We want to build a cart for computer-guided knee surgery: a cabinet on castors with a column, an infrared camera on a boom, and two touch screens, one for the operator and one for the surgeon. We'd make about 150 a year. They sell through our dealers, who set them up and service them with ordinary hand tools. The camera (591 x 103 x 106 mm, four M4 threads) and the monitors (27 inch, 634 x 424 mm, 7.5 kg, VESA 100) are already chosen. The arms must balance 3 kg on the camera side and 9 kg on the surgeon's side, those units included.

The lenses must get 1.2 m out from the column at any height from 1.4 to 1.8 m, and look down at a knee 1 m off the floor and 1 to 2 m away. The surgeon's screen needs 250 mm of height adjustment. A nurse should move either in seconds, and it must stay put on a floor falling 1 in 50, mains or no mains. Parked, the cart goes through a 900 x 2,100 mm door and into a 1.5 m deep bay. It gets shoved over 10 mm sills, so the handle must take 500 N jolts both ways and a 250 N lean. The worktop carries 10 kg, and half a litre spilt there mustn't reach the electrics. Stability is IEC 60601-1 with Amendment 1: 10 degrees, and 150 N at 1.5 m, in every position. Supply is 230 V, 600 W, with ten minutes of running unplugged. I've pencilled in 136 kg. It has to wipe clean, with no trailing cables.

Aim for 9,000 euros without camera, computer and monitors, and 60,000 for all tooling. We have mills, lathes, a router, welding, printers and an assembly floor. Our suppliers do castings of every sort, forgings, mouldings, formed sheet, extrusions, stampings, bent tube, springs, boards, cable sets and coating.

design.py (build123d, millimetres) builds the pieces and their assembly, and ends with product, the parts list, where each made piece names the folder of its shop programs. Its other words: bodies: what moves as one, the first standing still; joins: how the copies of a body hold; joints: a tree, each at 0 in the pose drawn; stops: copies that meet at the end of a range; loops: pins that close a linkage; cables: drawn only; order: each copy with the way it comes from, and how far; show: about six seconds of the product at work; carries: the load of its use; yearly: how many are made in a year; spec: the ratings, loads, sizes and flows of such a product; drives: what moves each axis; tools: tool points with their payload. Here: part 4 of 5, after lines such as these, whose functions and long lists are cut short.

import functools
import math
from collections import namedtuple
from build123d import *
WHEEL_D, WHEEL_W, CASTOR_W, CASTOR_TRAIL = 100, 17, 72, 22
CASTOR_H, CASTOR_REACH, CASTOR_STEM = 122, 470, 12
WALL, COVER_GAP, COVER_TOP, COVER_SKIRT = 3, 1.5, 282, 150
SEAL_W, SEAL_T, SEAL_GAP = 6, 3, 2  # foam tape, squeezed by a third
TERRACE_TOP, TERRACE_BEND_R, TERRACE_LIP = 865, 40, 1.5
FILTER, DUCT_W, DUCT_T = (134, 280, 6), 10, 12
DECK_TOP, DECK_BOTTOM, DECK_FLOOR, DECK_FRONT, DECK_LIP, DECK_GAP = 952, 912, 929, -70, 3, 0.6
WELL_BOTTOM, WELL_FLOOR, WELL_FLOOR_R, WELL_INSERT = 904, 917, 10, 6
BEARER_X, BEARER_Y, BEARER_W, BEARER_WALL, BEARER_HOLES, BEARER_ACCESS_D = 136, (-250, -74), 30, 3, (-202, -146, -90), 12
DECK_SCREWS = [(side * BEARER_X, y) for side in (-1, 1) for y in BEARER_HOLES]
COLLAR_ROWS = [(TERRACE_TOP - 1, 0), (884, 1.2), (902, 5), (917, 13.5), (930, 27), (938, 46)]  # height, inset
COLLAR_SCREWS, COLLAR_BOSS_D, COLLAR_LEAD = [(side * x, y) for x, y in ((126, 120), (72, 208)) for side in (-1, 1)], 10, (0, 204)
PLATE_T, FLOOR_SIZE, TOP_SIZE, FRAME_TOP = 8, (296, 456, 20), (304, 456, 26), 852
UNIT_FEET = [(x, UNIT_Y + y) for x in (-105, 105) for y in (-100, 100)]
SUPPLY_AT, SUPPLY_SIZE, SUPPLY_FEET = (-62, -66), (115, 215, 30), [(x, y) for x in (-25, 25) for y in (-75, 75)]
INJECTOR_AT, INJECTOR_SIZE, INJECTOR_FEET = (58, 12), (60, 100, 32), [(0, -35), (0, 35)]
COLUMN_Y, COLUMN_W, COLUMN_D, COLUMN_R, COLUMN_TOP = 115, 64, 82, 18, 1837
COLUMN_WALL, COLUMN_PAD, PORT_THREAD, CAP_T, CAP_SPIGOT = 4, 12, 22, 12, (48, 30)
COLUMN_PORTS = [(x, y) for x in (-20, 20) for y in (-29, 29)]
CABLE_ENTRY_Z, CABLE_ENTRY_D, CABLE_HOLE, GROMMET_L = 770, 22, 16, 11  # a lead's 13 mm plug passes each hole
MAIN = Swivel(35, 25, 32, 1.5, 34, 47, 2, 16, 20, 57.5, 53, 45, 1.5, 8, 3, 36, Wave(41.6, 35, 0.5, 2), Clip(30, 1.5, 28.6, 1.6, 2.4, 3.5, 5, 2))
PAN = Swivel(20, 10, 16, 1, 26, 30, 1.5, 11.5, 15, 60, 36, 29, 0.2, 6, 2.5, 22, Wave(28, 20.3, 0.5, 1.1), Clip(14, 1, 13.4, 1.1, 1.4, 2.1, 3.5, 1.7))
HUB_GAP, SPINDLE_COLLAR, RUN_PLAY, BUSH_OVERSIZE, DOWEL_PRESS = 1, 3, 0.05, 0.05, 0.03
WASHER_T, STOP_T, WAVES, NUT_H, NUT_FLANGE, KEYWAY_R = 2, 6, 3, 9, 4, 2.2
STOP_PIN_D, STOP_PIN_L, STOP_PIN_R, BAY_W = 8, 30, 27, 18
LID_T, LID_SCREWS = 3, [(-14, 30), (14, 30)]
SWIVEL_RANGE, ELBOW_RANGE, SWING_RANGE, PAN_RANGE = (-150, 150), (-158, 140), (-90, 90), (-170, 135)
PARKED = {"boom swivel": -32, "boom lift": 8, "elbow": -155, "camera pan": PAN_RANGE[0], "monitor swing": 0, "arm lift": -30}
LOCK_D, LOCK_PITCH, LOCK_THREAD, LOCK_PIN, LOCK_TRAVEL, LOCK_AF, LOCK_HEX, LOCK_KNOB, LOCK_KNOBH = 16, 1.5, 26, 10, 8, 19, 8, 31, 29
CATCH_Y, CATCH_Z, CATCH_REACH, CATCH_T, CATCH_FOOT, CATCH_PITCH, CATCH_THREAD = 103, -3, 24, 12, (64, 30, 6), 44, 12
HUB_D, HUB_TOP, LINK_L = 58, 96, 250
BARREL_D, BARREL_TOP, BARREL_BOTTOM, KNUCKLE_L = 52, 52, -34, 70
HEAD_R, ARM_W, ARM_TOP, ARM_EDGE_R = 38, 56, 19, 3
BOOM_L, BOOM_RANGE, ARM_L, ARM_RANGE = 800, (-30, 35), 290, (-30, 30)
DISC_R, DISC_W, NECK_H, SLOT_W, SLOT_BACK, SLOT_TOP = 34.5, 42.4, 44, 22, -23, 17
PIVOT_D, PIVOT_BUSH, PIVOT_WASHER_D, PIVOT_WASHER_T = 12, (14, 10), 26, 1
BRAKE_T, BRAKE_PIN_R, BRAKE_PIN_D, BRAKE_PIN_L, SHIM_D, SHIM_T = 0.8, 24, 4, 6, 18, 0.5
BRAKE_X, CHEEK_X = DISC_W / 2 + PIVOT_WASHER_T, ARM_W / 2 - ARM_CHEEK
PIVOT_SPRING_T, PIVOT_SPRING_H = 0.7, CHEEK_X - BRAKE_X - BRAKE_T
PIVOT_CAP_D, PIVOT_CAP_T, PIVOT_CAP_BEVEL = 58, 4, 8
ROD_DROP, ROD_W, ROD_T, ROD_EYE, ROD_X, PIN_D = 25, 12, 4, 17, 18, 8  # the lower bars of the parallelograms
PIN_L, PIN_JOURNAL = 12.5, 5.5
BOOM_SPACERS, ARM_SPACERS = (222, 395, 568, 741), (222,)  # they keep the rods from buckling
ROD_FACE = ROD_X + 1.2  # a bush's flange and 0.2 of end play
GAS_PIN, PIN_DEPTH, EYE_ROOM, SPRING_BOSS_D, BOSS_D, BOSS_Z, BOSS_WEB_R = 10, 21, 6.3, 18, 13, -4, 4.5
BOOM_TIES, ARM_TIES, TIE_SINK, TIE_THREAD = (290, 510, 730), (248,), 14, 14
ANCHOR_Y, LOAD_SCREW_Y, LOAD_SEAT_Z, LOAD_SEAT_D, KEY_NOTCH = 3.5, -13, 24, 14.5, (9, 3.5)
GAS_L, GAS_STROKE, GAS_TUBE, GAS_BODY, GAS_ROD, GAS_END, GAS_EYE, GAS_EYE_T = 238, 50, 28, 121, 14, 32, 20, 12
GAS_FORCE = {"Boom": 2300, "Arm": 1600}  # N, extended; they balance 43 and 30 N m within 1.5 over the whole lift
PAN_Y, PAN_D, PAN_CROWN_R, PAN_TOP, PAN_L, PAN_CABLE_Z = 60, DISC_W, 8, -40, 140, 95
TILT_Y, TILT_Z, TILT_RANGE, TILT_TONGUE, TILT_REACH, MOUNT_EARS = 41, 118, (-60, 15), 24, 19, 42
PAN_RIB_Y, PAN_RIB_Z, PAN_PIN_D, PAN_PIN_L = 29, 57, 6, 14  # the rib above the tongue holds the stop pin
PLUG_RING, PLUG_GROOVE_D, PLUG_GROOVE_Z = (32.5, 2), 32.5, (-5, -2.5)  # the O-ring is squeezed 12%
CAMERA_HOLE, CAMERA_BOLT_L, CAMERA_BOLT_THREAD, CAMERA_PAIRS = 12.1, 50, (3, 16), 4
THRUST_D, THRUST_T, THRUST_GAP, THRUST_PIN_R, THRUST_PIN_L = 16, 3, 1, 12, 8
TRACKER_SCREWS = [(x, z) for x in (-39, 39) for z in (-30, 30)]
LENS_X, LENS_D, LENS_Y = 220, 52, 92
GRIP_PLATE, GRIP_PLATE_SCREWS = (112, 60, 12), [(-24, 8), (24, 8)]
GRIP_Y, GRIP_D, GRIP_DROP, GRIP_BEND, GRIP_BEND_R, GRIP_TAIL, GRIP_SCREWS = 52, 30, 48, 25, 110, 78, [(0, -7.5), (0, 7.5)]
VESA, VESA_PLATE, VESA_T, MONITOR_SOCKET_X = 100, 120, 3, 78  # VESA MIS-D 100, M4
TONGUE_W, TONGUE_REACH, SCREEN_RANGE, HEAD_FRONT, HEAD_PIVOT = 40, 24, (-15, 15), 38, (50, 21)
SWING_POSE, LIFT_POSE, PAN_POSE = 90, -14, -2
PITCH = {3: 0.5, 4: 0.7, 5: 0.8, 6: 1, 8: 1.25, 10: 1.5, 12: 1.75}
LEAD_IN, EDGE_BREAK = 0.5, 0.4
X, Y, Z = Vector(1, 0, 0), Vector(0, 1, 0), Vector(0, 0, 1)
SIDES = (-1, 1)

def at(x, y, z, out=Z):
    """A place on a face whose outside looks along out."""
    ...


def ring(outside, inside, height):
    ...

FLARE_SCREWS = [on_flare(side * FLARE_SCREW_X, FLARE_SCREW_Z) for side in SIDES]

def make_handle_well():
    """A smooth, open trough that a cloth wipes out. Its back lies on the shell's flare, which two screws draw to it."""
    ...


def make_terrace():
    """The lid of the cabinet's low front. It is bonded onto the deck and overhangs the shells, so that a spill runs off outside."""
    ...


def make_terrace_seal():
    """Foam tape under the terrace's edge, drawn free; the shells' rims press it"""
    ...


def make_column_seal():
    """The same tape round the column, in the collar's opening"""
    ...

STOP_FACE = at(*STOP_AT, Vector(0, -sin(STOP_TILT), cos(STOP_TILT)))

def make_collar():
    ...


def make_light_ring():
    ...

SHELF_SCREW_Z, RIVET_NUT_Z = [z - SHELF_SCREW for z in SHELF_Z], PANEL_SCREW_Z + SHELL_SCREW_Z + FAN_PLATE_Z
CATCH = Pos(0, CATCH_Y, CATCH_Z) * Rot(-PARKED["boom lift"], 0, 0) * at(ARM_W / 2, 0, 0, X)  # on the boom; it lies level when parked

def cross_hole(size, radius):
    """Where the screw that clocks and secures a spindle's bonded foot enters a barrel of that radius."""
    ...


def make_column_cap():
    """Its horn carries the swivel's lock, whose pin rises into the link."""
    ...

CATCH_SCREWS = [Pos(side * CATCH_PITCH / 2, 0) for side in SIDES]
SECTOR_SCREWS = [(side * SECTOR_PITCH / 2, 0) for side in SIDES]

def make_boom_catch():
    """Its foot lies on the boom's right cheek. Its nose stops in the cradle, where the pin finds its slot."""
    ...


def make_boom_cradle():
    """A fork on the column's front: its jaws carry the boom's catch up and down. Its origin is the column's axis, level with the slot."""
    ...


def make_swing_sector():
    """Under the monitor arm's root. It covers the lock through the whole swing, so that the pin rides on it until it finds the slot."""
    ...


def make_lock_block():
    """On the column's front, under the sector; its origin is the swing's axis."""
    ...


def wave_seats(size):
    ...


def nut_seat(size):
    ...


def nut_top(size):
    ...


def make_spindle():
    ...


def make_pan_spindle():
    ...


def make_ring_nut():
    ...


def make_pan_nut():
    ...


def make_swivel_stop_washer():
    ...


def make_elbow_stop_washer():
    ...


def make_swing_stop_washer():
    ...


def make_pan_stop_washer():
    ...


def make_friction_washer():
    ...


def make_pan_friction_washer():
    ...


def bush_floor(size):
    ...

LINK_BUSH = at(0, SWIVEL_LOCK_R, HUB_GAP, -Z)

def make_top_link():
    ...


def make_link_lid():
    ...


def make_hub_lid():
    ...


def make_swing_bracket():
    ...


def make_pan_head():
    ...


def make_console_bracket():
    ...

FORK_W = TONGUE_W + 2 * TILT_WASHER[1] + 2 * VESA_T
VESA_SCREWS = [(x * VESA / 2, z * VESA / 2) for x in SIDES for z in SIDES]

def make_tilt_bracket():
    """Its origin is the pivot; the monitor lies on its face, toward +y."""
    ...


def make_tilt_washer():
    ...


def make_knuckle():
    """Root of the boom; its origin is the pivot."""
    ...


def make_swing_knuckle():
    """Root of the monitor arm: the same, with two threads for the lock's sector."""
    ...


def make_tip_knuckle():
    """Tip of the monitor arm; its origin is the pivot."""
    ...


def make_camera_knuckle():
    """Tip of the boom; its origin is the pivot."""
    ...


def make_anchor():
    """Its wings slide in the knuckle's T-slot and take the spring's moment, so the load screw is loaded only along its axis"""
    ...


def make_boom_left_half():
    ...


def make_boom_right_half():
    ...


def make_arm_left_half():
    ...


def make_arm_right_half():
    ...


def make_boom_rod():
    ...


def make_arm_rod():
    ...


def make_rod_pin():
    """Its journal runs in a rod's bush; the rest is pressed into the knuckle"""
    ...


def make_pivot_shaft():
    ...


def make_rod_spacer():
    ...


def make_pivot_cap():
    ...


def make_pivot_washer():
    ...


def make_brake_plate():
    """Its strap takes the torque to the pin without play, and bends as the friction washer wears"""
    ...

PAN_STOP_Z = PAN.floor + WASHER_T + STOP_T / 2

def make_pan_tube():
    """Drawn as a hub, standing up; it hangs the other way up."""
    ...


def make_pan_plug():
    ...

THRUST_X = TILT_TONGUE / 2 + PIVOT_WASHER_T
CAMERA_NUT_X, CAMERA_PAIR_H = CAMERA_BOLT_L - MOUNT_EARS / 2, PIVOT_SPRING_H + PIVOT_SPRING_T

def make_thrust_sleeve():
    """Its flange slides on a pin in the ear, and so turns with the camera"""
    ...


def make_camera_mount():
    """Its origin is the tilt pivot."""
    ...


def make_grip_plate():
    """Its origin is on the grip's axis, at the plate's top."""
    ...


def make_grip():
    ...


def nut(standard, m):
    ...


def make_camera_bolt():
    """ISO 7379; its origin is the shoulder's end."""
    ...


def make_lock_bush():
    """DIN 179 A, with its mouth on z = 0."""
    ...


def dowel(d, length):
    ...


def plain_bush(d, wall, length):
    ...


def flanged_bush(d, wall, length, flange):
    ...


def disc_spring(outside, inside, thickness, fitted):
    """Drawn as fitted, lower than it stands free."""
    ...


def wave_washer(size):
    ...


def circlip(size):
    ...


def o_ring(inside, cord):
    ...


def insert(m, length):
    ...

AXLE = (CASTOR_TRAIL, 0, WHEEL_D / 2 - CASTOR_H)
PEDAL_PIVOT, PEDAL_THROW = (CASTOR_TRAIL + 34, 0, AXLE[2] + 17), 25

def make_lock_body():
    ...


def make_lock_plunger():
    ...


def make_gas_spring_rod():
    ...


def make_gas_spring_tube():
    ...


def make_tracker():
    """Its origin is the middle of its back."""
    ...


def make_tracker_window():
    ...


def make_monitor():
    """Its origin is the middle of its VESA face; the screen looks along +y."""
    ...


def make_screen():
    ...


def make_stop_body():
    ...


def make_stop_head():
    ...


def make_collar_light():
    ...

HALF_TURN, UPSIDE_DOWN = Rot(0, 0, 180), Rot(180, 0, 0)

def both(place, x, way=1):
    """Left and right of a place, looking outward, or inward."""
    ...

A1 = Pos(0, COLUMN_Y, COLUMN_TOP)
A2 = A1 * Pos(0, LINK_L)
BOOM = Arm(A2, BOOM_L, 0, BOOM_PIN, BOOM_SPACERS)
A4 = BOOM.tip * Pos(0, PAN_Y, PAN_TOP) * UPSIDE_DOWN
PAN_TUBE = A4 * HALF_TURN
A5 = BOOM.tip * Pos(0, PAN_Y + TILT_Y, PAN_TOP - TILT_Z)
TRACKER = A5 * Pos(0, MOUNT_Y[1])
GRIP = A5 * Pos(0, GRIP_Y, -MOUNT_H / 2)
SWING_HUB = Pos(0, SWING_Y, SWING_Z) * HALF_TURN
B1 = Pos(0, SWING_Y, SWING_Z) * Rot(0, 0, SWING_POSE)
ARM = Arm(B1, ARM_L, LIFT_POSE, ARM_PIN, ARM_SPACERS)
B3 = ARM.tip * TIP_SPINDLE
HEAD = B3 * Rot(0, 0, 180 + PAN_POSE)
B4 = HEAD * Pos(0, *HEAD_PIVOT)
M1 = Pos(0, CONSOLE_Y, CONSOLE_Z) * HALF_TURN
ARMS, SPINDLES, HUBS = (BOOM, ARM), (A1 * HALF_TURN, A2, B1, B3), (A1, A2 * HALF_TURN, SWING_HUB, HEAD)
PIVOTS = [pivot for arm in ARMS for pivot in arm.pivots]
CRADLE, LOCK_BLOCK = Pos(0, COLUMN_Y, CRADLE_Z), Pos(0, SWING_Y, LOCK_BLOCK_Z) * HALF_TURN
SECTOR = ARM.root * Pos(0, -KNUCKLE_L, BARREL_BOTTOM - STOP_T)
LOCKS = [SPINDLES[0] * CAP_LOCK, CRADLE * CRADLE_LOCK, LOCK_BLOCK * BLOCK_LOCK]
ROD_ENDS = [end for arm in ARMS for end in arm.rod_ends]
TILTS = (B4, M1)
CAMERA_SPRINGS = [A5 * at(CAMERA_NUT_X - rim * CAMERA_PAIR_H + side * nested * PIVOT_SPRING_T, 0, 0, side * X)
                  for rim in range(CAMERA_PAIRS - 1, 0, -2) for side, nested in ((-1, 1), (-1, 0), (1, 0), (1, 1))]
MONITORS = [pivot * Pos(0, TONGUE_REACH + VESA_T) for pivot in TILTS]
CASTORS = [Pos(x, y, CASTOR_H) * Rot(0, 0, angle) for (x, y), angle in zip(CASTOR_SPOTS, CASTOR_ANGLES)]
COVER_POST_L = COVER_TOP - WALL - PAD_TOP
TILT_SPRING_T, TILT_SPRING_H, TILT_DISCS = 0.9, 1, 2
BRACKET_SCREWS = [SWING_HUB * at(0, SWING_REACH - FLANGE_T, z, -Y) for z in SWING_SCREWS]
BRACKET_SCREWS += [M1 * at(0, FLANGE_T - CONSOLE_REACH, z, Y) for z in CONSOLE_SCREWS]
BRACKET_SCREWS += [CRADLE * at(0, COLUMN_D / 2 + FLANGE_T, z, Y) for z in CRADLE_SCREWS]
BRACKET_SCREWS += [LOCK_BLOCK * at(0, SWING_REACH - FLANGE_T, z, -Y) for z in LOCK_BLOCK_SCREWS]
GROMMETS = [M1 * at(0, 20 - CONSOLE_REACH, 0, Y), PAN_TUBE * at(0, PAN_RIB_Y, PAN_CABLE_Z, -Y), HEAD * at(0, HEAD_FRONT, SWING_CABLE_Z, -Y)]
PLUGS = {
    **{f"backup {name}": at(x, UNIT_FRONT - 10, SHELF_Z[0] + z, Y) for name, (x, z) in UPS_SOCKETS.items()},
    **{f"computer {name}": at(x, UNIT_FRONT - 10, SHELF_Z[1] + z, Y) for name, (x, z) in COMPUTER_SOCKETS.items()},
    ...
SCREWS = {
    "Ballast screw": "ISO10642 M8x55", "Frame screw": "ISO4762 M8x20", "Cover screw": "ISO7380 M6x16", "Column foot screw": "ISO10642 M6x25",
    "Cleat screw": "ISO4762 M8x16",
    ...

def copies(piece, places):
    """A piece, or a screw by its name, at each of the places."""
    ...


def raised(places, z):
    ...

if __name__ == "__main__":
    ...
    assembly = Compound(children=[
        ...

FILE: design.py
        *copies(insert(6, 12), [at(x, y, DECK_BOTTOM, -Z) for x, y in DECK_SCREWS] + [GRIP * Pos(x, y, -GRIP_PLATE[2]) for x, y in GRIP_SCREWS]),  # Insert M6
        *copies("Deck screw", [at(x, y, DECK_BOTTOM - BEARER_WALL, -Z) for x, y in DECK_SCREWS]),  # Deck screw
        Location() * make_handle_well(),  # Handle well-1
        *copies(insert(4, WELL_INSERT), raised(FLARE_SCREWS, -WALL)),  # Well insert
        *copies(ring(10, 4.3, TERRACE_TOP - WALL - FRAME_TOP), [Pos(x, y, FRAME_TOP) for x, y in COLLAR_SCREWS]),  # Spacer
        Location() * make_terrace(),  # Terrace-1
        Location() * make_terrace_seal(),  # Terrace seal-1
        Pos(0, COLUMN_Y, COLLAR_ROWS[-1][0]) * make_column_seal(),  # Column seal-1
        Location() * make_collar(),  # Collar-1
        *copies(insert(4, 8), [at(x, y, TERRACE_TOP, -Z) for x, y in COLLAR_SCREWS]),  # Insert M4
        *copies("Collar screw", [at(x, y, FRAME_TOP - PLATE_T, -Z) for x, y in COLLAR_SCREWS]),  # Collar screw
        Location() * make_collar_light(),  # Collar light-1
        Location() * make_light_ring(),  # Light ring-1
        STOP_FACE * make_stop_body(),  # Stop body-1
        STOP_FACE * make_stop_head(),  # Stop head-1
        SPINDLES[0] * make_column_cap(),  # Column cap-1
        *copies("Cap screw", [A1 * Pos(x, y) for x, y in COLUMN_PORTS]),  # Cap screw
        *copies(make_spindle(), SPINDLES),  # Spindle
        *copies("Cap cross screw", [SPINDLES[0] * cross_hole(MAIN, CAP_SPIGOT[0] / 2 - MAIN.sunk)]),  # Cap cross screw
        *copies("Pan cross screw", [A4 * cross_hole(PAN, PAN_D / 2 - PAN.sunk)]),  # Pan cross screw
        *copies("Cross screw", [place * cross_hole(MAIN, BARREL_D / 2 - MAIN.sunk) for place in SPINDLES[1:]]),  # Cross screw
        *copies(flanged_bush(MAIN.d, MAIN.bush_wall, MAIN.flanged_l, MAIN.flange), [hub * at(0, 0, bush_floor(MAIN), -Z) for hub in HUBS]),  # Flanged bush
        *copies(plain_bush(MAIN.d, MAIN.bush_wall, MAIN.plain_l), raised(HUBS, MAIN.floor - MAIN.plain_l - LEAD_IN)),  # Plain bush
        *copies(dowel(STOP_PIN_D, STOP_PIN_L), [hub * Pos(0, STOP_PIN_R, wave_seats(MAIN)[0] - STOP_PIN_L) for hub in HUBS]),  # Stop pin
        *copies(make_friction_washer(), raised(SPINDLES, MAIN.floor)),  # Friction washer
        *copies(make_swivel_stop_washer(), raised(SPINDLES[:1], MAIN.floor + WASHER_T)),  # Swivel stop washer
        *copies(make_elbow_stop_washer(), raised(SPINDLES[1:2], MAIN.floor + WASHER_T)),  # Elbow stop washer
        *copies(make_swing_stop_washer(), raised(SPINDLES[2:], MAIN.floor + WASHER_T)),  # Swing stop washer
        *copies(wave_washer(MAIN.wave), [place * Pos(0, 0, z) for place in SPINDLES for z in wave_seats(MAIN)]),  # Swivel spring
        *copies(make_ring_nut(), raised(SPINDLES, nut_seat(MAIN))),  # Ring nut
        *copies(circlip(MAIN.clip), raised(SPINDLES, nut_top(MAIN))),  # Spindle circlip
        *copies(make_lock_body(), [lock * Rot(0, 0, 30) for lock in LOCKS]),  # Lock body
        *copies(make_lock_plunger(), raised(LOCKS, LOCK_TRAVEL)),  # Lock plunger
        A1 * make_top_link(),  # Top link-1
        A1 * LINK_BUSH * make_lock_bush(),  # Lock bush-1
        CRADLE * make_boom_cradle(),  # Boom cradle-1
        BOOM.bar * CATCH * make_boom_catch(),  # Boom catch-1
        *copies("Catch screw", raised([BOOM.bar * CATCH * screw for screw in CATCH_SCREWS], CATCH_FOOT[2])),  # Catch screw
        LOCK_BLOCK * make_lock_block(),  # Lock block-1
        SECTOR * make_swing_sector(),  # Swing sector-1
        *copies("Sector screw", [SECTOR * at(x, y, 0, -Z) for x, y in SECTOR_SCREWS]),  # Sector screw
        A1 * Pos(0, 0, HUB_TOP) * make_link_lid(),  # Link lid-1
        *copies(make_hub_lid(), raised(HUBS[2:], HUB_TOP)),  # Hub lid
        *copies("Lid screw", [hub * Pos(x, y, HUB_TOP + LID_T) for hub in HUBS for x, y in LID_SCREWS]),  # Lid screw
        BOOM.root * make_knuckle(),  # Knuckle-1
        ARM.root * make_swing_knuckle(),  # Swing knuckle-1
        ARM.tip * make_tip_knuckle(),  # Tip knuckle-1
        BOOM.tip * make_camera_knuckle(),  # Camera knuckle-1
        *copies(plain_bush(PIVOT_D, 1, PIVOT_BUSH[1]), [place for pivot in PIVOTS for place in both(pivot, DISC_W / 2 - 0.2, -1)]),  # Pivot bush
        *copies(make_rod_pin(), [place for end in ROD_ENDS for place in both(end, ROD_X + PIN_JOURNAL, -1)]),  # Rod pin
        *copies(make_anchor(), [arm.anchor for arm in ARMS]),  # Anchor
        *copies(dowel(GAS_PIN, 20), [arm.anchor * at(-10, 0, 0, X) for arm in ARMS]),  # Anchor pin
        *copies("Load screw", [arm.root * Pos(0, LOAD_SCREW_Y, LOAD_SEAT_Z) for arm in ARMS]),  # Load screw
        *copies(nut("ISO4035", 8), [arm.root * at(0, LOAD_SCREW_Y, SLOT_TOP - RUN_PLAY, -Z) for arm in ARMS]),  # Load nut
        BOOM.spring * make_gas_spring_rod(),  # Boom spring rod-1
        BOOM.spring * Pos(0, BOOM.spring_length) * HALF_TURN * make_gas_spring_tube(),  # Boom spring tube-1
        ARM.spring * make_gas_spring_rod(),  # Arm spring rod-1
        ARM.spring * Pos(0, ARM.spring_length) * HALF_TURN * make_gas_spring_tube(),  # Arm spring tube-1
        *copies(dowel(GAS_PIN, 40), [arm.pin * at(-PIN_DEPTH, 0, 0, X) for arm in ARMS]),  # Spring pin
        BOOM.bar * make_boom_left_half(),  # Boom left half-1
        BOOM.bar * make_boom_right_half(),  # Boom right half-1
        ARM.bar * make_arm_left_half(),  # Arm left half-1
        ARM.bar * make_arm_right_half(),  # Arm right half-1
        *copies("Tie screw", [arm.bar * at(ARM_W / 2 - TIE_SINK, y, BOSS_Z, X) for arm, ties in zip(ARMS, (BOOM_TIES, ARM_TIES)) for y in ties]),  # Tie screw
        *copies(make_boom_rod(), both(BOOM.rod, ROD_FACE)),  # Boom rod
        *copies(make_arm_rod(), both(ARM.rod, ROD_FACE)),  # Arm rod
        *copies(make_rod_spacer(), [place * at(0, 0, 0, X) for arm in ARMS for place in arm.spacers]),  # Rod spacer
        *copies("Rod screw", [end for arm in ARMS for place in arm.spacers for end in both(place, ROD_FACE + ROD_T)]),  # Rod screw
        *copies(flanged_bush(PIN_D, 1, 5.5, 15), [place for end in ROD_ENDS for place in both(end, ROD_FACE, -1)]),  # Rod bush
        *copies(make_pivot_shaft(), [pivot * at(0, 0, 0, X) for pivot in PIVOTS]),  # Pivot shaft
        *copies(make_pivot_washer(), [place for pivot in PIVOTS for place in both(pivot, DISC_W / 2)] + both(A5, TILT_TONGUE / 2)),  # Pivot washer
        *copies(make_brake_plate(), [pivot * at(x, 0, 0, X) for pivot in PIVOTS for x in (-BRAKE_X - BRAKE_T, BRAKE_X)]),  # Brake plate
        *copies(dowel(BRAKE_PIN_D, BRAKE_PIN_L), [place for pivot in PIVOTS for place in both(pivot * Pos(0, 0, BRAKE_PIN_R), BRAKE_X - 0.5)]),  # Brake pin
        *copies(disc_spring(25, 12.2, PIVOT_SPRING_T, PIVOT_SPRING_H), [place for pivot in PIVOTS for place in both(pivot, BRAKE_X + BRAKE_T)] + CAMERA_SPRINGS),  # Pivot spring
        *copies(ring(SHIM_D, PIVOT_D, SHIM_T), [place for pivot in PIVOTS for place in both(pivot, CHEEK_X)]),  # Pivot shim
        *copies(make_pivot_cap(), [place for pivot in PIVOTS for place in both(pivot, ARM_W / 2)]),  # Pivot cap
        *copies("Pivot screw", [place for pivot in PIVOTS for place in both(pivot, ARM_W / 2 + PIVOT_CAP_T)]),  # Pivot screw
        A4 * make_pan_spindle(),  # Pan spindle-1
        PAN_TUBE * make_pan_tube(),  # Pan tube-1
        PAN_TUBE * at(0, 0, bush_floor(PAN), -Z) * flanged_bush(PAN.d, PAN.bush_wall, PAN.flanged_l, PAN.flange),  # Pan flanged bush-1
        PAN_TUBE * Pos(0, 0, PAN.floor - PAN.plain_l - LEAD_IN) * plain_bush(PAN.d, PAN.bush_wall, PAN.plain_l),  # Pan plain bush-1
        A4 * Pos(0, 0, PAN.floor) * make_pan_friction_washer(),  # Pan friction washer-1
        A4 * Pos(0, 0, PAN.floor + WASHER_T) * make_pan_stop_washer(),  # Pan stop washer-1
        *copies(wave_washer(PAN.wave), [A4 * Pos(0, 0, z) for z in wave_seats(PAN)]),  # Pan spring
        A4 * Pos(0, 0, nut_seat(PAN)) * make_pan_nut(),  # Pan nut-1
        A4 * Pos(0, 0, nut_top(PAN)) * circlip(PAN.clip),  # Pan circlip-1
        PAN_TUBE * at(0, PAN_RIB_Y, PAN_STOP_Z, -Y) * dowel(PAN_PIN_D, PAN_PIN_L),  # Pan stop pin-1
        PAN_TUBE * Pos(0, 0, PAN_L) * make_pan_plug(),  # Pan plug-1
        PAN_TUBE * Pos(0, 0, PAN_L + sum(PLUG_GROOVE_Z) / 2) * o_ring(*PLUG_RING),  # Pan plug ring-1
        A5 * make_camera_mount(),  # Camera mount-1
        A5 * at(THRUST_X, 0, 0, X) * make_thrust_sleeve(),  # Thrust sleeve-1
        A5 * at(THRUST_X + 0.2, THRUST_PIN_R, 0, X) * dowel(BRAKE_PIN_D, THRUST_PIN_L),  # Thrust pin-1
        A5 * at(CAMERA_NUT_X, 0, 0, -X) * make_camera_bolt(),  # Camera bolt-1
        A5 * at(CAMERA_NUT_X, 0, 0, X) * nut("ISO10511", 10),  # Camera nut-1
        GRIP * make_grip_plate(),  # Grip plate-1
        GRIP * Pos(0, 0, -GRIP_PLATE[2]) * make_grip(),  # Grip-1
        *copies("Grip screw", [GRIP * Pos(x, y) for x, y in GRIP_SCREWS]),  # Grip screw
        *copies("Grip plate screw", [GRIP * at(x, y, -GRIP_PLATE[2], -Z) for x, y in GRIP_PLATE_SCREWS]),  # Grip plate screw
        TRACKER * make_tracker(),  # Tracker-1
        *copies(make_tracker_window(), [TRACKER * at(side * LENS_X, LENS_Y, 0, Y) for side in SIDES]),  # Tracker window
        *copies("Tracker screw", [TRACKER * at(x, -10, z, -Y) for x, z in TRACKER_SCREWS]),  # Tracker screw
        SWING_HUB * make_swing_bracket(),  # Swing bracket-1
        HEAD * make_pan_head(),  # Pan head-1
        M1 * make_console_bracket(),  # Console bracket-1
        *copies(ring(CABLE_HOLE, 5.2, GROMMET_L), GROMMETS),  # Cable grommet
        *copies("Bracket screw", BRACKET_SCREWS),  # Bracket screw
        *copies(make_tilt_bracket(), TILTS),  # Tilt bracket
        *copies(make_tilt_washer(), [place for pivot in TILTS for place in both(pivot, TONGUE_W / 2)]),  # Tilt washer
        *copies("Tilt bolt", [both(pivot, FORK_W / 2)[0] for pivot in TILTS]),  # Tilt bolt
        *copies(disc_spring(16, 8.2, TILT_SPRING_T, TILT_SPRING_H), [both(pivot, FORK_W / 2 + k * TILT_SPRING_T)[1] for pivot in TILTS for k in range(TILT_DISCS)]),  # Tilt spring
        *copies(nut("ISO10511", 8), [both(pivot, FORK_W / 2 + (TILT_DISCS - 1) * TILT_SPRING_T + TILT_SPRING_H)[1] for pivot in TILTS]),  # Tilt nut
        *copies(make_monitor(), MONITORS),  # Monitor
        *copies(make_screen(), MONITORS),  # Screen
        *copies("Monitor screw", [monitor * at(x, -VESA_T, z, -Y) for monitor in MONITORS for x, z in VESA_SCREWS]),  # Monitor screw
    ])


# ---------------------------------------------------------------- the product

WHITE, PEARL, GREY, SLATE, TEAL = "#f3f3f5 paint", "#e9e9ec paint", "#cfd0d4 paint", "#4e5054 paint", "#19d3cf plastic"
ALUMINIUM, SHEET_ALUMINIUM, STEEL, COVER_ABS, PHENOLIC = "aluminium 6061-T6", "aluminium 5052-H32", "mild steel S235", "ABS V0", "phenolic laminate"


def thread(d, start, end, pitch=None, male=False):
    return {"male": male, "d": d, "pitch": pitch or PITCH[d], "from": list(start), "to": list(end)}


def made(material, finish, *names, **more):
    return {name: {"folder": name.lower().replace(" ", "_"), "material": material, "finish": finish, **more} for name in names}


def bought(what, material, finish, grams, *threads):
    return {"bought": what, "material": material, "finish": finish, "grams": grams, **({"threads": list(threads)} if threads else {})}


def spindle_thread(size):
    return [thread(size.thread, (0, 0, nut_seat(size) + 2 * size.pitch), (0, 0, nut_top(size)), size.pitch, True)]


def feet(spots, depth):
    return [thread(4, (x, y, 0), (x, y, depth)) for x, y in spots]


def standoff_threads(length):
    return thread(6, (0, 0, 0), (0, 0, -10), male=True), thread(6, (0, 0, length), (0, 0, length - 12))


CASTOR = f"medical twin-wheel castor 100, offset {CASTOR_TRAIL}, M12 x 24, total lock, 100 kg"
GAS_SPRINGS = {title: f"gas spring with eyes 14/28, stroke {GAS_STROKE}, length {GAS_L}, {force} N" for title, force in GAS_FORCE.items()}
MONITOR = "medical touch monitor 27 inch, USB-C video, touch and power 20 V 45 W, VESA 100"
TRACKER_UNIT = "infrared stereo tracker 591 x 103 x 106, power over Ethernet 48 V 20 W"
FAN_UNIT, STOP_UNIT = "axial fan 120 x 120 x 25, 24 V 4 W, 135 m3/h", "emergency stop button 16 mm, 30 mm head, latching, twist release, 1 NC"
LINED = "mild steel strip with sintered bronze and PTFE lining", "tin-plated steel"
LOCK_UNIT = "index plunger M16x1.5, pin 10, travel 8, with rest position"
SEAL_TAPE = f"self-adhesive closed-cell EPDM foam tape {SEAL_W} x {SEAL_T}"
SPRING_STEEL = "spring steel 51CrV4", "phosphated, dark grey"

PIECES = {
    **made("aluminium A356", SLATE, "Base"),
    **made(STEEL, "zinc steel", "Ballast", "Boom rod", "Arm rod", "Column cleat", "Seam stay", "Transformer disc"),
    **made(STEEL, "dark grey paint", "Floor plate", "Top plate", "Rear post", "Front post", "Deck bearer"),
    **made("galvanised steel DX51D", "zinc steel", "Shelf", "Shelf ledge", "Fan plate"),
    **made(COVER_ABS, WHITE, "Base cover", "Front shell", "Rear shell", "Collar"),
    **made(COVER_ABS, GREY, "Deck", "Terrace"),
    **made(COVER_ABS, "#3c3f43 plastic", "Seam strip", "Seam hook"),
    **made(COVER_ABS, "#55565b paint", "Handle well"),
    **made("ABS", "white plastic", "Rear block", "Front block"),
    **made("PETG", TEAL, "Light ring"),
    **made("acrylic", "#1f9fa4 plastic", "Light guide"),
    **made("PA12", PEARL, "Grip"),
    **made(SHEET_ALUMINIUM, WHITE, "Service panel", "Port plate"),
    **made(SHEET_ALUMINIUM, PEARL, "Link lid", "Hub lid"),
    **made("structural steel S355", PEARL, "Tilt bracket"),
    **made("aluminium 6063-T6", PEARL, "Column"),
    **made(ALUMINIUM, PEARL, "Column cap", "Top link", "Knuckle", "Camera knuckle", "Boom left half", "Boom right half", "Arm left half",
           "Arm right half", "Pivot cap", "Swing knuckle", "Tip knuckle", "Boom cradle", "Lock block"),
    **made(ALUMINIUM, PEARL, "Pan tube", "Camera mount", "Grip plate", "Swing bracket", "Pan head", "Console bracket"),
    **made("stainless steel 420", "stainless steel", "Spindle", threads=spindle_thread(MAIN)),  # bar bought quenched and tempered
    **made("stainless steel 420", "stainless steel", "Pan spindle", threads=spindle_thread(PAN)),
    **made("stainless steel 420", "stainless steel", "Pivot shaft", "Rod pin"),
    **made("stainless steel 304", "stainless steel", "Brake plate"),
    **made("stainless steel 303", "stainless steel", "Rod spacer", "Thrust sleeve"),
    **made("wear steel 450 HB", "zinc steel", "Swivel stop washer", "Elbow stop washer", "Swing stop washer", "Pan stop washer", "Swing sector"),
    **made("brass C360", "brass", "Ring nut", threads=[thread(MAIN.thread, (0, 0, 0), (0, 0, NUT_H), MAIN.pitch)]),
    **made("brass C360", "brass", "Pan nut", threads=[thread(PAN.thread, (0, 0, 0), (0, 0, NUT_H), PAN.pitch)]),
    **made("brass C360", "brass", "Anchor"),
    **made(PHENOLIC, "brown plastic", "Friction washer", "Pan friction washer", "Pivot washer", "Tilt washer"),
    **made("acetal (POM)", "white plastic", "Pan plug", "Boom catch"),
    **made("FR4", "green plastic", "Control board"),
    **{name: {"bought": size} for name, size in SCREWS.items()},

    **{name: {"bought": size} for name, size in {
        "Lock nut M4": "ISO10511 M4", "Inlet nut": "ISO4032 M3", "Stud nut": "ISO4032 M6", "Load nut": "ISO4035 M8", "Tilt nut": "ISO10511 M8",
        "Camera nut": "ISO10511 M10", "Clinch nut": "CLINCH M5", "Board standoff": "STANDOFF M3x8", "Well insert": "INSERT M4x6",
        "Insert M4": "INSERT M4x8", "Insert M5": "INSERT M5x10", "Insert M6": "INSERT M6x12", "Pan stop pin": "ISO2338 6x14",
        "Brake pin": "ISO2338 4x6", "Thrust pin": "ISO2338 4x8", "Anchor pin": "ISO2338 10x20", "Spring pin": "ISO2338 10x40",
        "Pan plug ring": "ORING 32.5x2"}.items()},
    "Panel stud": {"bought": "STUD M6x10", "finish": WHITE},
    "Stop pin": bought(f"hardened dowel pin {STOP_PIN_D} m6 x {STOP_PIN_L}, steel, ISO 8734", "hardened steel, 60 HRC", "ground steel", 11.8),
    "Castor stem": bought(CASTOR, "zinc steel", "zinc steel", 130, thread(CASTOR_STEM, (0, 0, 0), (0, 0, 24), male=True)),
    "Castor hood": bought(CASTOR, "PA6-GF30", "#dcdcde plastic", 330),
    "Castor wheels": bought(CASTOR, "PA6", "#d0d0d2 plastic", 230),
    "Castor tyre": bought(CASTOR, "TPU", "#3e3e40 plastic", 45),
    "Castor pedal": bought(CASTOR, "PA6-GF30", "#d0d0d2 plastic", 25),
    "Cover standoff": bought(f"male-female hexagon standoff M6 x {COVER_POST_L} + 10, steel", "zinc steel", "zinc steel", 50,
                             *standoff_threads(COVER_POST_L)),
    "Lock body": bought(LOCK_UNIT, "zinc steel", "zinc steel", 38, thread(LOCK_D, (0, 0, -1), (0, 0, -LOCK_THREAD), LOCK_PITCH, True)),
    "Lock plunger": bought(LOCK_UNIT, "steel pin with a PA6 knob", "#dcdcde plastic", 38),
    "Lock bush": bought("hardened press-fit drill bush DIN 179 A 10.5 x 18 x 12", "hardened steel, 62 HRC", "ground steel", 15),
    "Camera bolt": bought(f"shoulder screw {PIVOT_D} x {CAMERA_BOLT_L}, M10, ISO 7379, 12.9", "alloy steel 12.9", "blackened steel", 67,
                          thread(10, *[(0, 0, -z) for z in CAMERA_BOLT_THREAD], male=True)),
    "Transformer mat": bought("neoprene mounting pad for toroids, 140 x 9 x 2", "rubber CR", "black rubber", 42),
    "Transformer pad": bought("neoprene mounting pad for toroids, 42 x 9 x 2", "rubber CR", "black rubber", 3.6),
    "Spindle circlip": {**bought("shaft circlip DIN 471 30 x 1.5, groove 28.6 x 1.6", "spring steel", "blackened steel", 3.2), "flexible": True},
    "Pan circlip": {**bought("shaft circlip DIN 471 14 x 1, groove 13.4 x 1.1", "spring steel", "blackened steel", 0.65), "flexible": True},
    "Pivot shim": bought("shim ring 12 x 18 x 0.5, steel, DIN 988", "steel strip, cold rolled", "steel", 0.55),
    "Earth washer": bought("serrated lock washer DIN 6798 A 6.4, 11 x 0.7", "spring steel", "zinc steel", 0.3),
    "Terrace seal": bought(f"{SEAL_TAPE}, cut 1030 long", "EPDM foam", "#b9babd foam", 3),
    "Column seal": bought(f"{SEAL_TAPE}, cut 270 long", "EPDM foam", "#b9babd foam", 0.8),
    "Fan duct": bought(f"self-adhesive soft polyurethane foam strip {DUCT_W} x {DUCT_T}, 870 long in four cuts", "foam", "dark grey foam", 4),
    "Air filter": bought("washable filter mat, open-cell foam 30 ppi, UL 94 HF-1, 134 x 280 x 6", "foam", "#9a9da3 foam", 7),
    "Flare washer": bought("rubber washer 4.2 x 9 x 1.5", "rubber EPDM", "#b9babd rubber", 0.1),
    "Cover washer": bought("large washer ISO7093 M6, 18 x 1.6", STEEL, "zinc steel", 2.8),
    "Rivet nut": bought("blind rivet nut M5, flat head, sheet 0.5-3, steel", "zinc steel", "zinc steel", 2, thread(5, (0, 0, -6.5), (0, 0, -12))),
    "Panel sleeve": bought("aluminium round spacer M5 x 10, plain, outside 10", "aluminium", "plain aluminium", 1.5),
    "Shell sleeve": bought("aluminium round spacer M5 x 5, plain, outside 10", "aluminium", "plain aluminium", 0.8),
    "Cable grommet": bought(f"slit sleeve grommet for a {CABLE_HOLE} mm hole and a 5 mm cable", "rubber EPDM", "black rubber", 2.4),
    "Column grommet": bought("slit sleeve grommet for a 22 mm hole, bore 18", "rubber EPDM", "black rubber", 1.8),
    "Edge guard": {**bought("edge guard, U profile for 1.5 mm sheet, cut 290 long", "rubber EPDM", "black rubber", 6.5), "flexible": True},
    "Spacer": bought("spacer sleeve M4 x 10", "PA6", "white plastic", 0.7),
    "Ring terminal": bought("ring terminal M6, blue", "copper", "tin", 1.2),
    "Transformer": bought("medical isolating toroidal transformer 230 V / 230 V 800 VA, potted, with thermal fuse and inrush limiter",
                          "steel and copper", "black plastic", 8000),
    "Backup supply": bought("medical uninterruptible supply 230 V 750 VA 500 W, lead-acid 24 V 9 Ah, with charger and protection, "
                            "remote on/off input and USB signal port", "steel", "dark grey paint", 13000, *feet(UNIT_FEET, 8)),
    "Computer": bought("medical computer 230 V 250 W, two USB-C display outputs fed from a 24 V input", "steel", "#9a9da3 paint", 7000,
                       *feet(UNIT_FEET, 8)),
    "DC supply": bought("medical-grade switching supply in a vented case, 230 V to 24 V, 8.4 A, 200 W", "aluminium", "aluminium", 660,
                        *feet(SUPPLY_FEET, 5)),
    "Injector": bought("power-over-Ethernet injector, 24 V in, 48 V 30 W out", "aluminium", "black paint", 220, *feet(INJECTOR_FEET, 8)),
    "Fan frame": bought(FAN_UNIT, "PBT-GF30", "black plastic", 102),
    "Fan rotor": bought(FAN_UNIT, "PBT-GF30", "dark grey plastic", 70),
    "Plug": bought("keyed locking cable plug, 13 mm", "PA6", "black plastic", 8),
    "Mains inlet": bought("IEC appliance inlet with two-pole switch, two fuses T4A and filter, C14, 250 V 10 A, screwed", "PA6", "black plastic", 45),
    "Earth stud": bought("equipotential stud DIN 42801, M6", "brass", "nickel", 12, thread(6, (0, 0, 0), (0, 0, -16), male=True)),
    "Network socket": bought("isolated RJ45 panel socket, M20", "PA6", "black plastic", 15, thread(20, (0, 0, 0), (0, 0, -12), 1.5, True)),
    "USB socket": bought("isolated USB-A panel socket, M20", "PA6", "black plastic", 15, thread(20, (0, 0, 0), (0, 0, -12), 1.5, True)),
    "Pedal socket": bought("push-pull panel socket for a foot switch, 4 poles, 5 V, M16", "PA6", "grey plastic", 8,
                           thread(16, (0, 0, 0), (0, 0, -12), 1, True)),
    "Socket nut": bought("hex lock nut M20x1.5, 24 across flats, 3 high", "brass", "nickel", 5, thread(20, (0, 0, 0), (0, 0, 3), 1.5)),
    "Button nut": bought("hex lock nut M16x1, 19 across flats, 3 high", "brass", "nickel", 3, thread(16, (0, 0, 0), (0, 0, 3), 1)),
    "Power button": bought("flush stainless push switch for a 16 mm hole, momentary, 24 V 1 A", "stainless steel 304", "#8d8f94 paint", 16,
                           thread(16, (0, 0, 0), (0, 0, -15), 1, True)),
    "Stop body": bought(STOP_UNIT, "PA6", "#8c1a22 plastic", 12, thread(16, (0, 0, 0), (0, 0, -12), 1, True)),
    "Stop head": bought(STOP_UNIT, "PA6", "#b0202a plastic", 6),
    "Side light": bought("self-adhesive LED strip 24 V 1 W, 190 x 10", "silicone", TEAL, 5),
    "Collar light": bought("self-adhesive side-bend LED strip 24 V 3 W, 600 x 10", "silicone", TEAL, 16),
    "Flanged bush": bought("flanged composite bush 35 x 39 x 16, flange 47", *LINED, 36),
    "Plain bush": bought("wrapped composite bush 35 x 39 x 20", *LINED, 35),
    "Pan flanged bush": bought("flanged composite bush 20 x 23 x 11.5, flange 30", *LINED, 12),
    "Pan plain bush": bought("wrapped composite bush 20 x 23 x 15", *LINED, 11),
    "Pivot bush": bought("wrapped composite bush 12 x 14 x 10", *LINED, 3),
    "Rod bush": bought("flanged composite bush 8 x 10 x 5.5, flange 15", *LINED, 1.8),
    "Swivel spring": {**bought("wave spring washer for bearing 6004, 41.6 x 35 x 0.5, 75 N", "spring steel", "bright steel", 1.6),
                      "flexible": True},  # 4 high when free
    "Pan spring": {**bought("wave spring washer 20 x 28 x 0.5, for 20 mm shaft, 150 N", "spring steel", "bright steel", 1.2),
                   "flexible": True},  # 1.8 high when free
    "Pivot spring": bought("disc spring 25 x 12.2 x 0.7, free height 1.6, 600 N", *SPRING_STEEL, 2.05),  # DIN 2093 C; 580 N as fitted
    "Tilt spring": bought("disc spring 16 x 8.2 x 0.9, free height 1.25, 1010 N", *SPRING_STEEL, 1),  # DIN 2093 A
    **{f"{title} spring rod": bought(what, "steel C45", "chrome", 180) for title, what in GAS_SPRINGS.items()},
    **{f"{title} spring tube": bought(what, STEEL, "black paint", 190) for title, what in GAS_SPRINGS.items()},
    "Tracker": bought(TRACKER_UNIT, "PC-ABS", "#d9d9dc plastic", 1680, *[thread(4, (x, 0, z), (x, 8, z)) for x, z in TRACKER_SCREWS]),
    "Tracker window": bought(TRACKER_UNIT, "glass", "black plastic", 20),
    "Monitor": bought(MONITOR, "PC-ABS", "#f3f3f5 plastic", 6100, *[thread(4, (x, 0, z), (x, 11, z)) for x, z in VESA_SCREWS]),
    "Screen": bought(MONITOR, "glass", "#08080a plastic", 1400),
}


def named(name, *numbers):
    return [f"{name}-{n}" for n in numbers or (1,)]


def each(name, count, group=1):
    """The copies of the group-th set of count."""
    return named(name, *range(count * (group - 1) + 1, count * group + 1))


def ones(*names):
    return [f"{name}-1" for name in names]


def spot(place, *point):
    return [round(v, 3) for v in (place * Pos(*(point or (0, 0, 0)))).position]


def way(place, toward):
    return [round(v, 6) for v in (place * Pos(toward)).position - place.position]


# ---- What moves as one

WORLD = Location()
STOP_WASHERS = ("Swivel stop washer-1", "Elbow stop washer-1", "Swing stop washer-1", "Swing stop washer-2")
CROSS_SCREWS = ("Cap cross screw-1", *each("Cross screw", 3))
HUB_PIECES = ("Top link-1", "Top link-1", "Swing bracket-1", "Pan head-1")
ARM_NAMES, KNUCKLES = ("boom", "arm"), ("Knuckle-1", "Camera knuckle-1", "Swing knuckle-1", "Tip knuckle-1")
LOCKED = {"boom swivel": ["boom swivel"], "elbow": ["boom swivel", "boom lift", "elbow"], "monitor swing": ["monitor swing"]}  # what is parked first
PLUG = {name: f"Plug-{n}" for n, name in enumerate(PLUGS, 1)}


def swivel_stack(n):
    return [f"Friction washer-{n}", STOP_WASHERS[n - 1], *each("Swivel spring", WAVES, n), f"Ring nut-{n}", f"Spindle circlip-{n}"]


def hub_fittings(n):
    return [f"Flanged bush-{n}", f"Plain bush-{n}", f"Stop pin-{n}"]


def knuckle_fittings(n):
    return [*each("Pivot bush", 2, n), *each("Rod pin", 2, n)]


def knuckle_set(n):
    return [KNUCKLES[n - 1], *knuckle_fittings(n), *each("Pivot washer", 2, n)]


def spindle_set(n):
    return [f"Spindle-{n}", CROSS_SCREWS[n - 1], *swivel_stack(n)]


def tilt_set(n):
    return [*each("Tilt washer", 2, n), f"Tilt bolt-{n}", *each("Tilt spring", TILT_DISCS, n), f"Tilt nut-{n}"]


def monitor_set(n):
    return [f"Tilt bracket-{n}", f"Monitor-{n}", f"Screen-{n}", *each("Monitor screw", 4, n), *tilt_set(n)]


def rod_screws(n, k):
    return named("Rod screw", *[2 * spacer - 2 + k for spacer in SPACERS[n - 1]])


def arm_bodies(n):
    name, title = ARM_NAMES[n - 1], ARM_NAMES[n - 1].capitalize()
    return {
        f"{name} root": knuckle_set(2 * n - 1) + spindle_set(n + 1) + (SECTOR_SET if n == 2 else [])
        + [f"{piece}-{n}" for piece in ("Anchor", "Anchor pin", "Load screw", "Load nut")],
        name: [f"{title} left half-1", f"{title} right half-1", f"Spring pin-{n}", *TIES[n - 1], *each("Pivot shaft", 2, n), *(CATCH_SET if n == 1 else []),
               *[copy for piece in ("Brake plate", "Brake pin", "Pivot spring", "Pivot shim", "Pivot cap", "Pivot screw")
                 for copy in each(piece, 4, n)]],
        f"{name} rods": [*each(f"{title} rod", 2), *each("Rod bush", 4, n), *named("Rod spacer", *SPACERS[n - 1]), *rod_screws(n, 1),
                         *rod_screws(n, 2)],
        f"{name} spring rod": [f"{title} spring rod-1"],
        f"{name} spring tube": [f"{title} spring tube-1"],
    }


TIES = (each("Tie screw", len(BOOM_TIES)), named("Tie screw", len(BOOM_TIES) + 1))
SPACERS = (range(1, len(BOOM_SPACERS) + 1), [len(BOOM_SPACERS) + 1])
PAN_STACK = [*ones("Pan friction washer", "Pan stop washer"), *each("Pan spring", WAVES), "Pan nut-1", "Pan circlip-1"]
CAMERA_TILT = [*each("Pivot washer", 2, 5), "Camera bolt-1", *each("Pivot spring", len(CAMERA_SPRINGS), 2), "Camera nut-1"]
CATCH_SET, SECTOR_SET = ["Boom catch-1", *each("Catch screw", 2)], ["Swing sector-1", *each("Sector screw", 2)]
BODIES = {
    "frame": ["Base-1"],
    **{f"castor {n}": [f"Castor hood-{n}"] for n in range(1, 5)},
    **{f"wheels {n}": [f"Castor wheels-{n}", *each("Castor tyre", 2, n)] for n in range(1, 5)},
    **{f"pedal {n}": [f"Castor pedal-{n}"] for n in range(1, 5)},
    "stop head": ["Stop head-1"],
    "top link": ["Top link-1", "Link lid-1", *each("Lid screw", 4), *hub_fittings(1), *hub_fittings(2), "Lock bush-1"],
    **{f"{name} plunger": [f"Lock plunger-{n}"] for n, name in enumerate(LOCKED, 1)},
    **arm_bodies(1),
    "boom tip": knuckle_set(2) + ["Pan spindle-1", "Pan cross screw-1", *PAN_STACK],
    "pan tube": ones("Pan tube", "Pan flanged bush", "Pan plain bush", "Pan stop pin", "Pan plug", "Pan plug ring") + ["Cable grommet-2"],
    "camera": [*ones("Camera mount", "Grip plate", "Grip", "Tracker"), PLUG["tracker"], *each("Insert M6", 2, 4), *each("Grip screw", 2),
               *each("Grip plate screw", 2),
               *each("Tracker window", 2), *each("Tracker screw", 4), "Thrust sleeve-1", "Thrust pin-1", *CAMERA_TILT],
    **arm_bodies(2),
    "arm tip": knuckle_set(4) + spindle_set(4),
    "pan head": ["Pan head-1", "Hub lid-2", *each("Lid screw", 2, 4), *hub_fittings(4), "Cable grommet-3"],
    "arm monitor": monitor_set(1) + [PLUG["arm monitor"]],
    "console monitor": monitor_set(2) + [PLUG["console monitor"]],
}

POSTS = each("Rear post", 2) + each("Front post", 2)
JOINS = [
    *[[post, plate, "weld"] for post in POSTS for plate in ("Floor plate-1", "Top plate-1")],
    *[[copy, "Top plate-1", "weld"] for copy in each("Deck bearer", 2)],
    *[[copy, f"Shelf-{n}", "press"] for n in (1, 2, 3) for copy in each("Clinch nut", 4, n)[::2]],
    *[[copy, f"Shelf ledge-{n}", "press"] for n in (1, 2, 3) for copy in each("Clinch nut", 4, n)[1::2] + each("Clinch nut", 2, 6 + n)],
    *[[copy, f"Rear post-{n}", "crimp"] for n in (1, 2) for copy in each("Rivet nut", len(RIVET_NUT_Z), n)],
    *[[f"Cable grommet-{n}", seat, "press"] for n, seat in enumerate(ones("Console bracket", "Pan tube", "Pan head"), 1)],
    ["Column grommet-1", "Column-1", "press"],
    ["Column grommet-2", "Top plate-1", "press"], *[[copy, "Service panel-1", "press"] for copy in each("Panel stud", 3)],
    *[[copy, "Shelf-3", "press"] for copy in each("Board standoff", 4)],
    *[[f"Insert M5-{n}", f"Front block-{n}", "press"] for n in range(1, 5)],
    *[[copy, "Deck-1" if n < 6 else "Grip-1", "press"] for n, copy in enumerate(each("Insert M6", 8))],
    *[[copy, "Collar-1", "press"] for copy in each("Insert M4", 4)], *[[copy, "Handle well-1", "press"] for copy in each("Well insert", 2)],
    *[[copy, "Front shell-1", "glue"] for copy in each("Front block", 4) + each("Seam strip", 2)],
    *[[copy, "Rear shell-1", "glue"] for copy in each("Seam hook", 2)],
    *[[f"Rear block-{n}", other, "glue"] for n in range(1, 5) for other in ("Rear shell-1", f"Panel sleeve-{n}", f"Shell sleeve-{n}")],
    *[[f"{piece}-{n}", f"Seam strip-{n}", "glue"] for piece in ("Side light", "Light guide") for n in (1, 2)],
    ["Handle well-1", "Deck-1", "glue"], ["Collar light-1", "Collar-1", "glue"], ["Light ring-1", "Collar-1", "glue"],
    # The terrace is solvent-bonded to the deck over the whole lap, and the collar's rim is bedded on it in silicone.
    ["Terrace-1", "Deck-1", "glue"], ["Collar-1", "Terrace-1", "glue"],
    ["Terrace seal-1", "Terrace-1", "glue"], ["Column seal-1", "Column-1", "glue"], ["Fan duct-1", "Fan plate-1", "glue"],
    *[[copy, HUB_PIECES[n - 1], "press"] for n in range(1, 5) for copy in hub_fittings(n)],
    ["Lock bush-1", "Top link-1", "press"], ["Thrust pin-1", "Camera mount-1", "press"],
    *[[copy, KNUCKLES[n - 1], "press"] for n in range(1, 5) for copy in knuckle_fittings(n)],
    *[[copy, KNUCKLES[n - 1], "glue"] for n in range(1, 5) for copy in each("Pivot washer", 2, n)],
    *[[f"Rod bush-{4 * n + 2 * end + k}", f"{title} rod-{k}", "press"] for n, title in enumerate(("Boom", "Arm")) for end in (0, 1) for k in (1, 2)],
    *[[f"Anchor pin-{n}", f"Anchor-{n}", "press"] for n in (1, 2)],
    *[[copy, f"{title} {side} half-1", "press"] for n, title in enumerate(("Boom", "Arm"), 1)
      for copy, side in zip(each("Brake pin", 4, n), 2 * ("left", "right"))],
    *[[plate, pin, "press"] for plate, pin in zip(each("Brake plate", 8), each("Brake pin", 8))],
    *[[copy, "Pan tube-1", "press"] for copy in ones("Pan flanged bush", "Pan plain bush", "Pan stop pin", "Pan plug ring")],
    # Retaining compound holds each spindle's foot.
    *[[f"Spindle-{n}", carrier, "glue"] for n, carrier in enumerate(("Column cap-1", "Knuckle-1", *KNUCKLES[2:]), 1)],
    ["Pan spindle-1", "Camera knuckle-1", "glue"],
    # Thread-locker, which a spanner undoes; the screws of the arms and the castors' stems have it too, and are not listed
    *[[f"Load nut-{n}", f"Load screw-{n}", "glue"] for n in (1, 2)],  # a collar: the screw turns, and stays in place
    ["Transformer screw-1", "Floor plate-1", "glue"],
    *[[copy, {"backup": "Backup supply-1", "computer": "Computer-1", "injector": "Injector-1", "arm": "Monitor-1", "console": "Monitor-2",
              "tracker": "Tracker-1"}[name.split()[0]], "press"] for name, copy in PLUG.items()],
]

# ---- Axes; ranges count from the pose as drawn


def hinge(name, on, moves, place, axis, travel=None, posed=0, **more):
    return {"name": name, "type": "hinge", "on": on, "moves": moves, "at": spot(place), "axis": way(place, axis),
            **({"range": [end - posed for end in travel]} if travel else {}), **more}


def arm_joints(n, travel, posed):
    name, arm = ARM_NAMES[n - 1], ARMS[n - 1]
    return [
        hinge(f"{name} lift", f"{name} root", name, arm.root, X, travel, posed,
              holds_by=[f"{piece}-{4 * n - 3}" for piece in ("Pivot washer", "Brake plate")]),
        hinge(f"{name} level", name, f"{name} tip", arm.tip, X),
        hinge(f"{name} rods", f"{name} root", f"{name} rods", arm.rod, X),
        hinge(f"{name} spring eye", f"{name} root", f"{name} spring rod", arm.anchor, X),
        {"name": f"{name} spring stroke", "type": "slide", "on": f"{name} spring rod", "moves": f"{name} spring tube", "at": spot(arm.anchor),
         "axis": way(arm.spring, Y)},
    ]


def parked(*names):
    return {name: PARKED[name] - (SWING_POSE if name == "monitor swing" else 0) for name in names}


JOINTS = [
    hinge("boom swivel", "frame", "top link", A1, Z, SWIVEL_RANGE, holds_by=["Friction washer-1", "Top link-1"]),
    hinge("elbow", "top link", "boom root", A2, Z, (PARKED["elbow"], ELBOW_RANGE[1]), holds_by=["Friction washer-2", "Top link-1"],
          after=parked("boom swivel", "boom lift")),  # the last of its fold goes into the cradle
    *arm_joints(1, BOOM_RANGE, 0),
    hinge("camera pan", "boom tip", "pan tube", A4, -Z, PAN_RANGE, holds_by=["Pan friction washer-1", "Pan tube-1"]),
    hinge("camera tilt", "pan tube", "camera", A5, X, TILT_RANGE, holds_by=["Pivot washer-10", "Pan tube-1"]),
    hinge("monitor swing", "frame", "arm root", B1, Z, SWING_RANGE, SWING_POSE, holds_by=["Friction washer-3", "Swing bracket-1"]),
    *arm_joints(2, ARM_RANGE, LIFT_POSE),
    hinge("monitor pan", "arm tip", "pan head", B3, Z, SWING_RANGE, PAN_POSE, holds_by=["Friction washer-4", "Pan head-1"]),
    hinge("monitor tilt", "pan head", "arm monitor", B4, X, SCREEN_RANGE, holds_by=["Tilt washer-1", "Pan head-1"]),
    hinge("console tilt", "frame", "console monitor", M1, X, SCREEN_RANGE, holds_by=["Tilt washer-3", "Console bracket-1"]),
    *[joint for n, castor in enumerate(CASTORS, 1) for joint in (
        hinge(f"castor {n} swivel", "frame", f"castor {n}", castor, Z),
        hinge(f"castor {n} roll", f"castor {n}", f"wheels {n}", castor * Pos(AXLE), Y),
        hinge(f"castor {n} brake", f"castor {n}", f"pedal {n}", castor * Pos(PEDAL_PIVOT), Y, (0, PEDAL_THROW),
              holds_by=[f"Castor pedal-{n}", f"Castor hood-{n}"]))],
    {"name": "stop button", "type": "slide", "on": "frame", "moves": "stop head", "at": spot(STOP_FACE), "axis": way(STOP_FACE, -Z), "range": [0, 4],
     "holds_by": ["Stop head-1", "Stop body-1"]},
    *[{"name": f"{name} lock", "type": "slide", "on": "frame", "moves": f"{name} plunger", "at": spot(place), "axis": way(place, -Z),
       "range": [0, LOCK_TRAVEL], "after": parked(*LOCKED[name]), "holds_by": [f"Lock plunger-{n}", f"Lock body-{n}"]}
      for n, (name, place) in enumerate(zip(LOCKED, LOCKS), 1)],
]
STOP_PAIRS = {
    "boom swivel": [STOP_WASHERS[0], "Stop pin-1"], "elbow": [STOP_WASHERS[1], "Stop pin-2"], "monitor swing": [STOP_WASHERS[2], "Stop pin-3"],
    "monitor pan": [STOP_WASHERS[3], "Stop pin-4"],
    "boom lift": ["Boom left half-1", "Knuckle-1"], "arm lift": ["Arm left half-1", "Swing knuckle-1"],
    "camera pan": ["Pan stop washer-1", "Pan stop pin-1"],
    "camera tilt": ["Camera mount-1", "Pan tube-1"], "monitor tilt": ["Tilt bracket-1", "Pan head-1"],
    "console tilt": ["Tilt bracket-2", "Console bracket-1"],
}
CRADLE_STOP = {("elbow", PARKED["elbow"]): ["Boom catch-1", "Boom cradle-1"]}  # it comes before the washer's lug
STOPS = [{"joint": joint["name"], "at": end, "between": CRADLE_STOP.get((joint["name"], end), STOP_PAIRS[joint["name"]])}
         for joint in JOINTS if joint["name"] in STOP_PAIRS for end in joint["range"]]
LOOPS = [{"between": between, "at": spot(place), "axis": way(place, X)} for name, arm in zip(ARM_NAMES, ARMS) for between, place in (
    ([f"{name} rods", f"{name} tip"], arm.rod_ends[1]), ([f"{name} spring tube", name], arm.pin))]

# ---- Order of assembly


def put(pieces, toward=Z, travel=60, place=WORLD):
    return {"put": [pieces] if isinstance(pieces, str) else pieces, "from": way(place, toward), "travel": travel}


def built(name, first, *steps, toward=Z, travel=60, place=WORLD):
    """A group that is built aside on its first piece, and then put in."""
    return [{"group": name, "steps": [{"put": [first] if isinstance(first, str) else first}, *steps]}, put("@" + name, toward, travel, place)]


def pair(copies, place, travel=30):
    """Left and right, each from its own side."""
    return [put(copy, side * X, travel, place) for copy, side in zip(copies, SIDES)]


def shelf_steps(n, *steps):
    nuts, screws = each("Clinch nut", 4, n), each("Shelf screw", 4, n)
    shelf = built(f"shelf {n}", f"Shelf-{n}", put(nuts[::2], Y, 10), put(each("Edge guard", 2, n), Z, 20), put(each("Seam stay", 2, n)),
                  put(each("Stay screw", 4, n), -Z), *steps)[0]
    return [*built(f"ledge {n}", f"Shelf ledge-{n}", put(nuts[1::2], -Y, 30), put(each("Clinch nut", 2, 6 + n), -Z, 30), toward=-Y, travel=30),
            put(screws[1::2], Y), shelf, {"put": [f"@shelf {n}"], "path": [[0, 2, 20], [400, 0, 0]]}, put(screws[::2], -Y),
            put(each("Shelf screw", 2, 6 + n))]


def plugs(unit):
    return [copy for name, copy in PLUG.items() if name.startswith(unit)]


def hub_steps(n):
    return [put(f"Flanged bush-{n}", -Z, 30), put(f"Plain bush-{n}", Z, 80), put(f"Stop pin-{n}", Z, 60)]


def lock_step(n):
    return put([f"Lock body-{n}", f"Lock plunger-{n}"], Z, 40, LOCKS[n - 1])


def stack_steps(n):
    return [put(copy) for copy in swivel_stack(n)]


def spindle_steps(n):
    return [put(f"Spindle-{n}"), put(CROSS_SCREWS[n - 1], -Y, 30, SPINDLES[n - 1])]


def knuckle_steps(n, place):
    return [*pair(each("Pivot bush", 2, n), place), *pair(each("Rod pin", 2, n), place), *pair(each("Pivot washer", 2, n), place)]
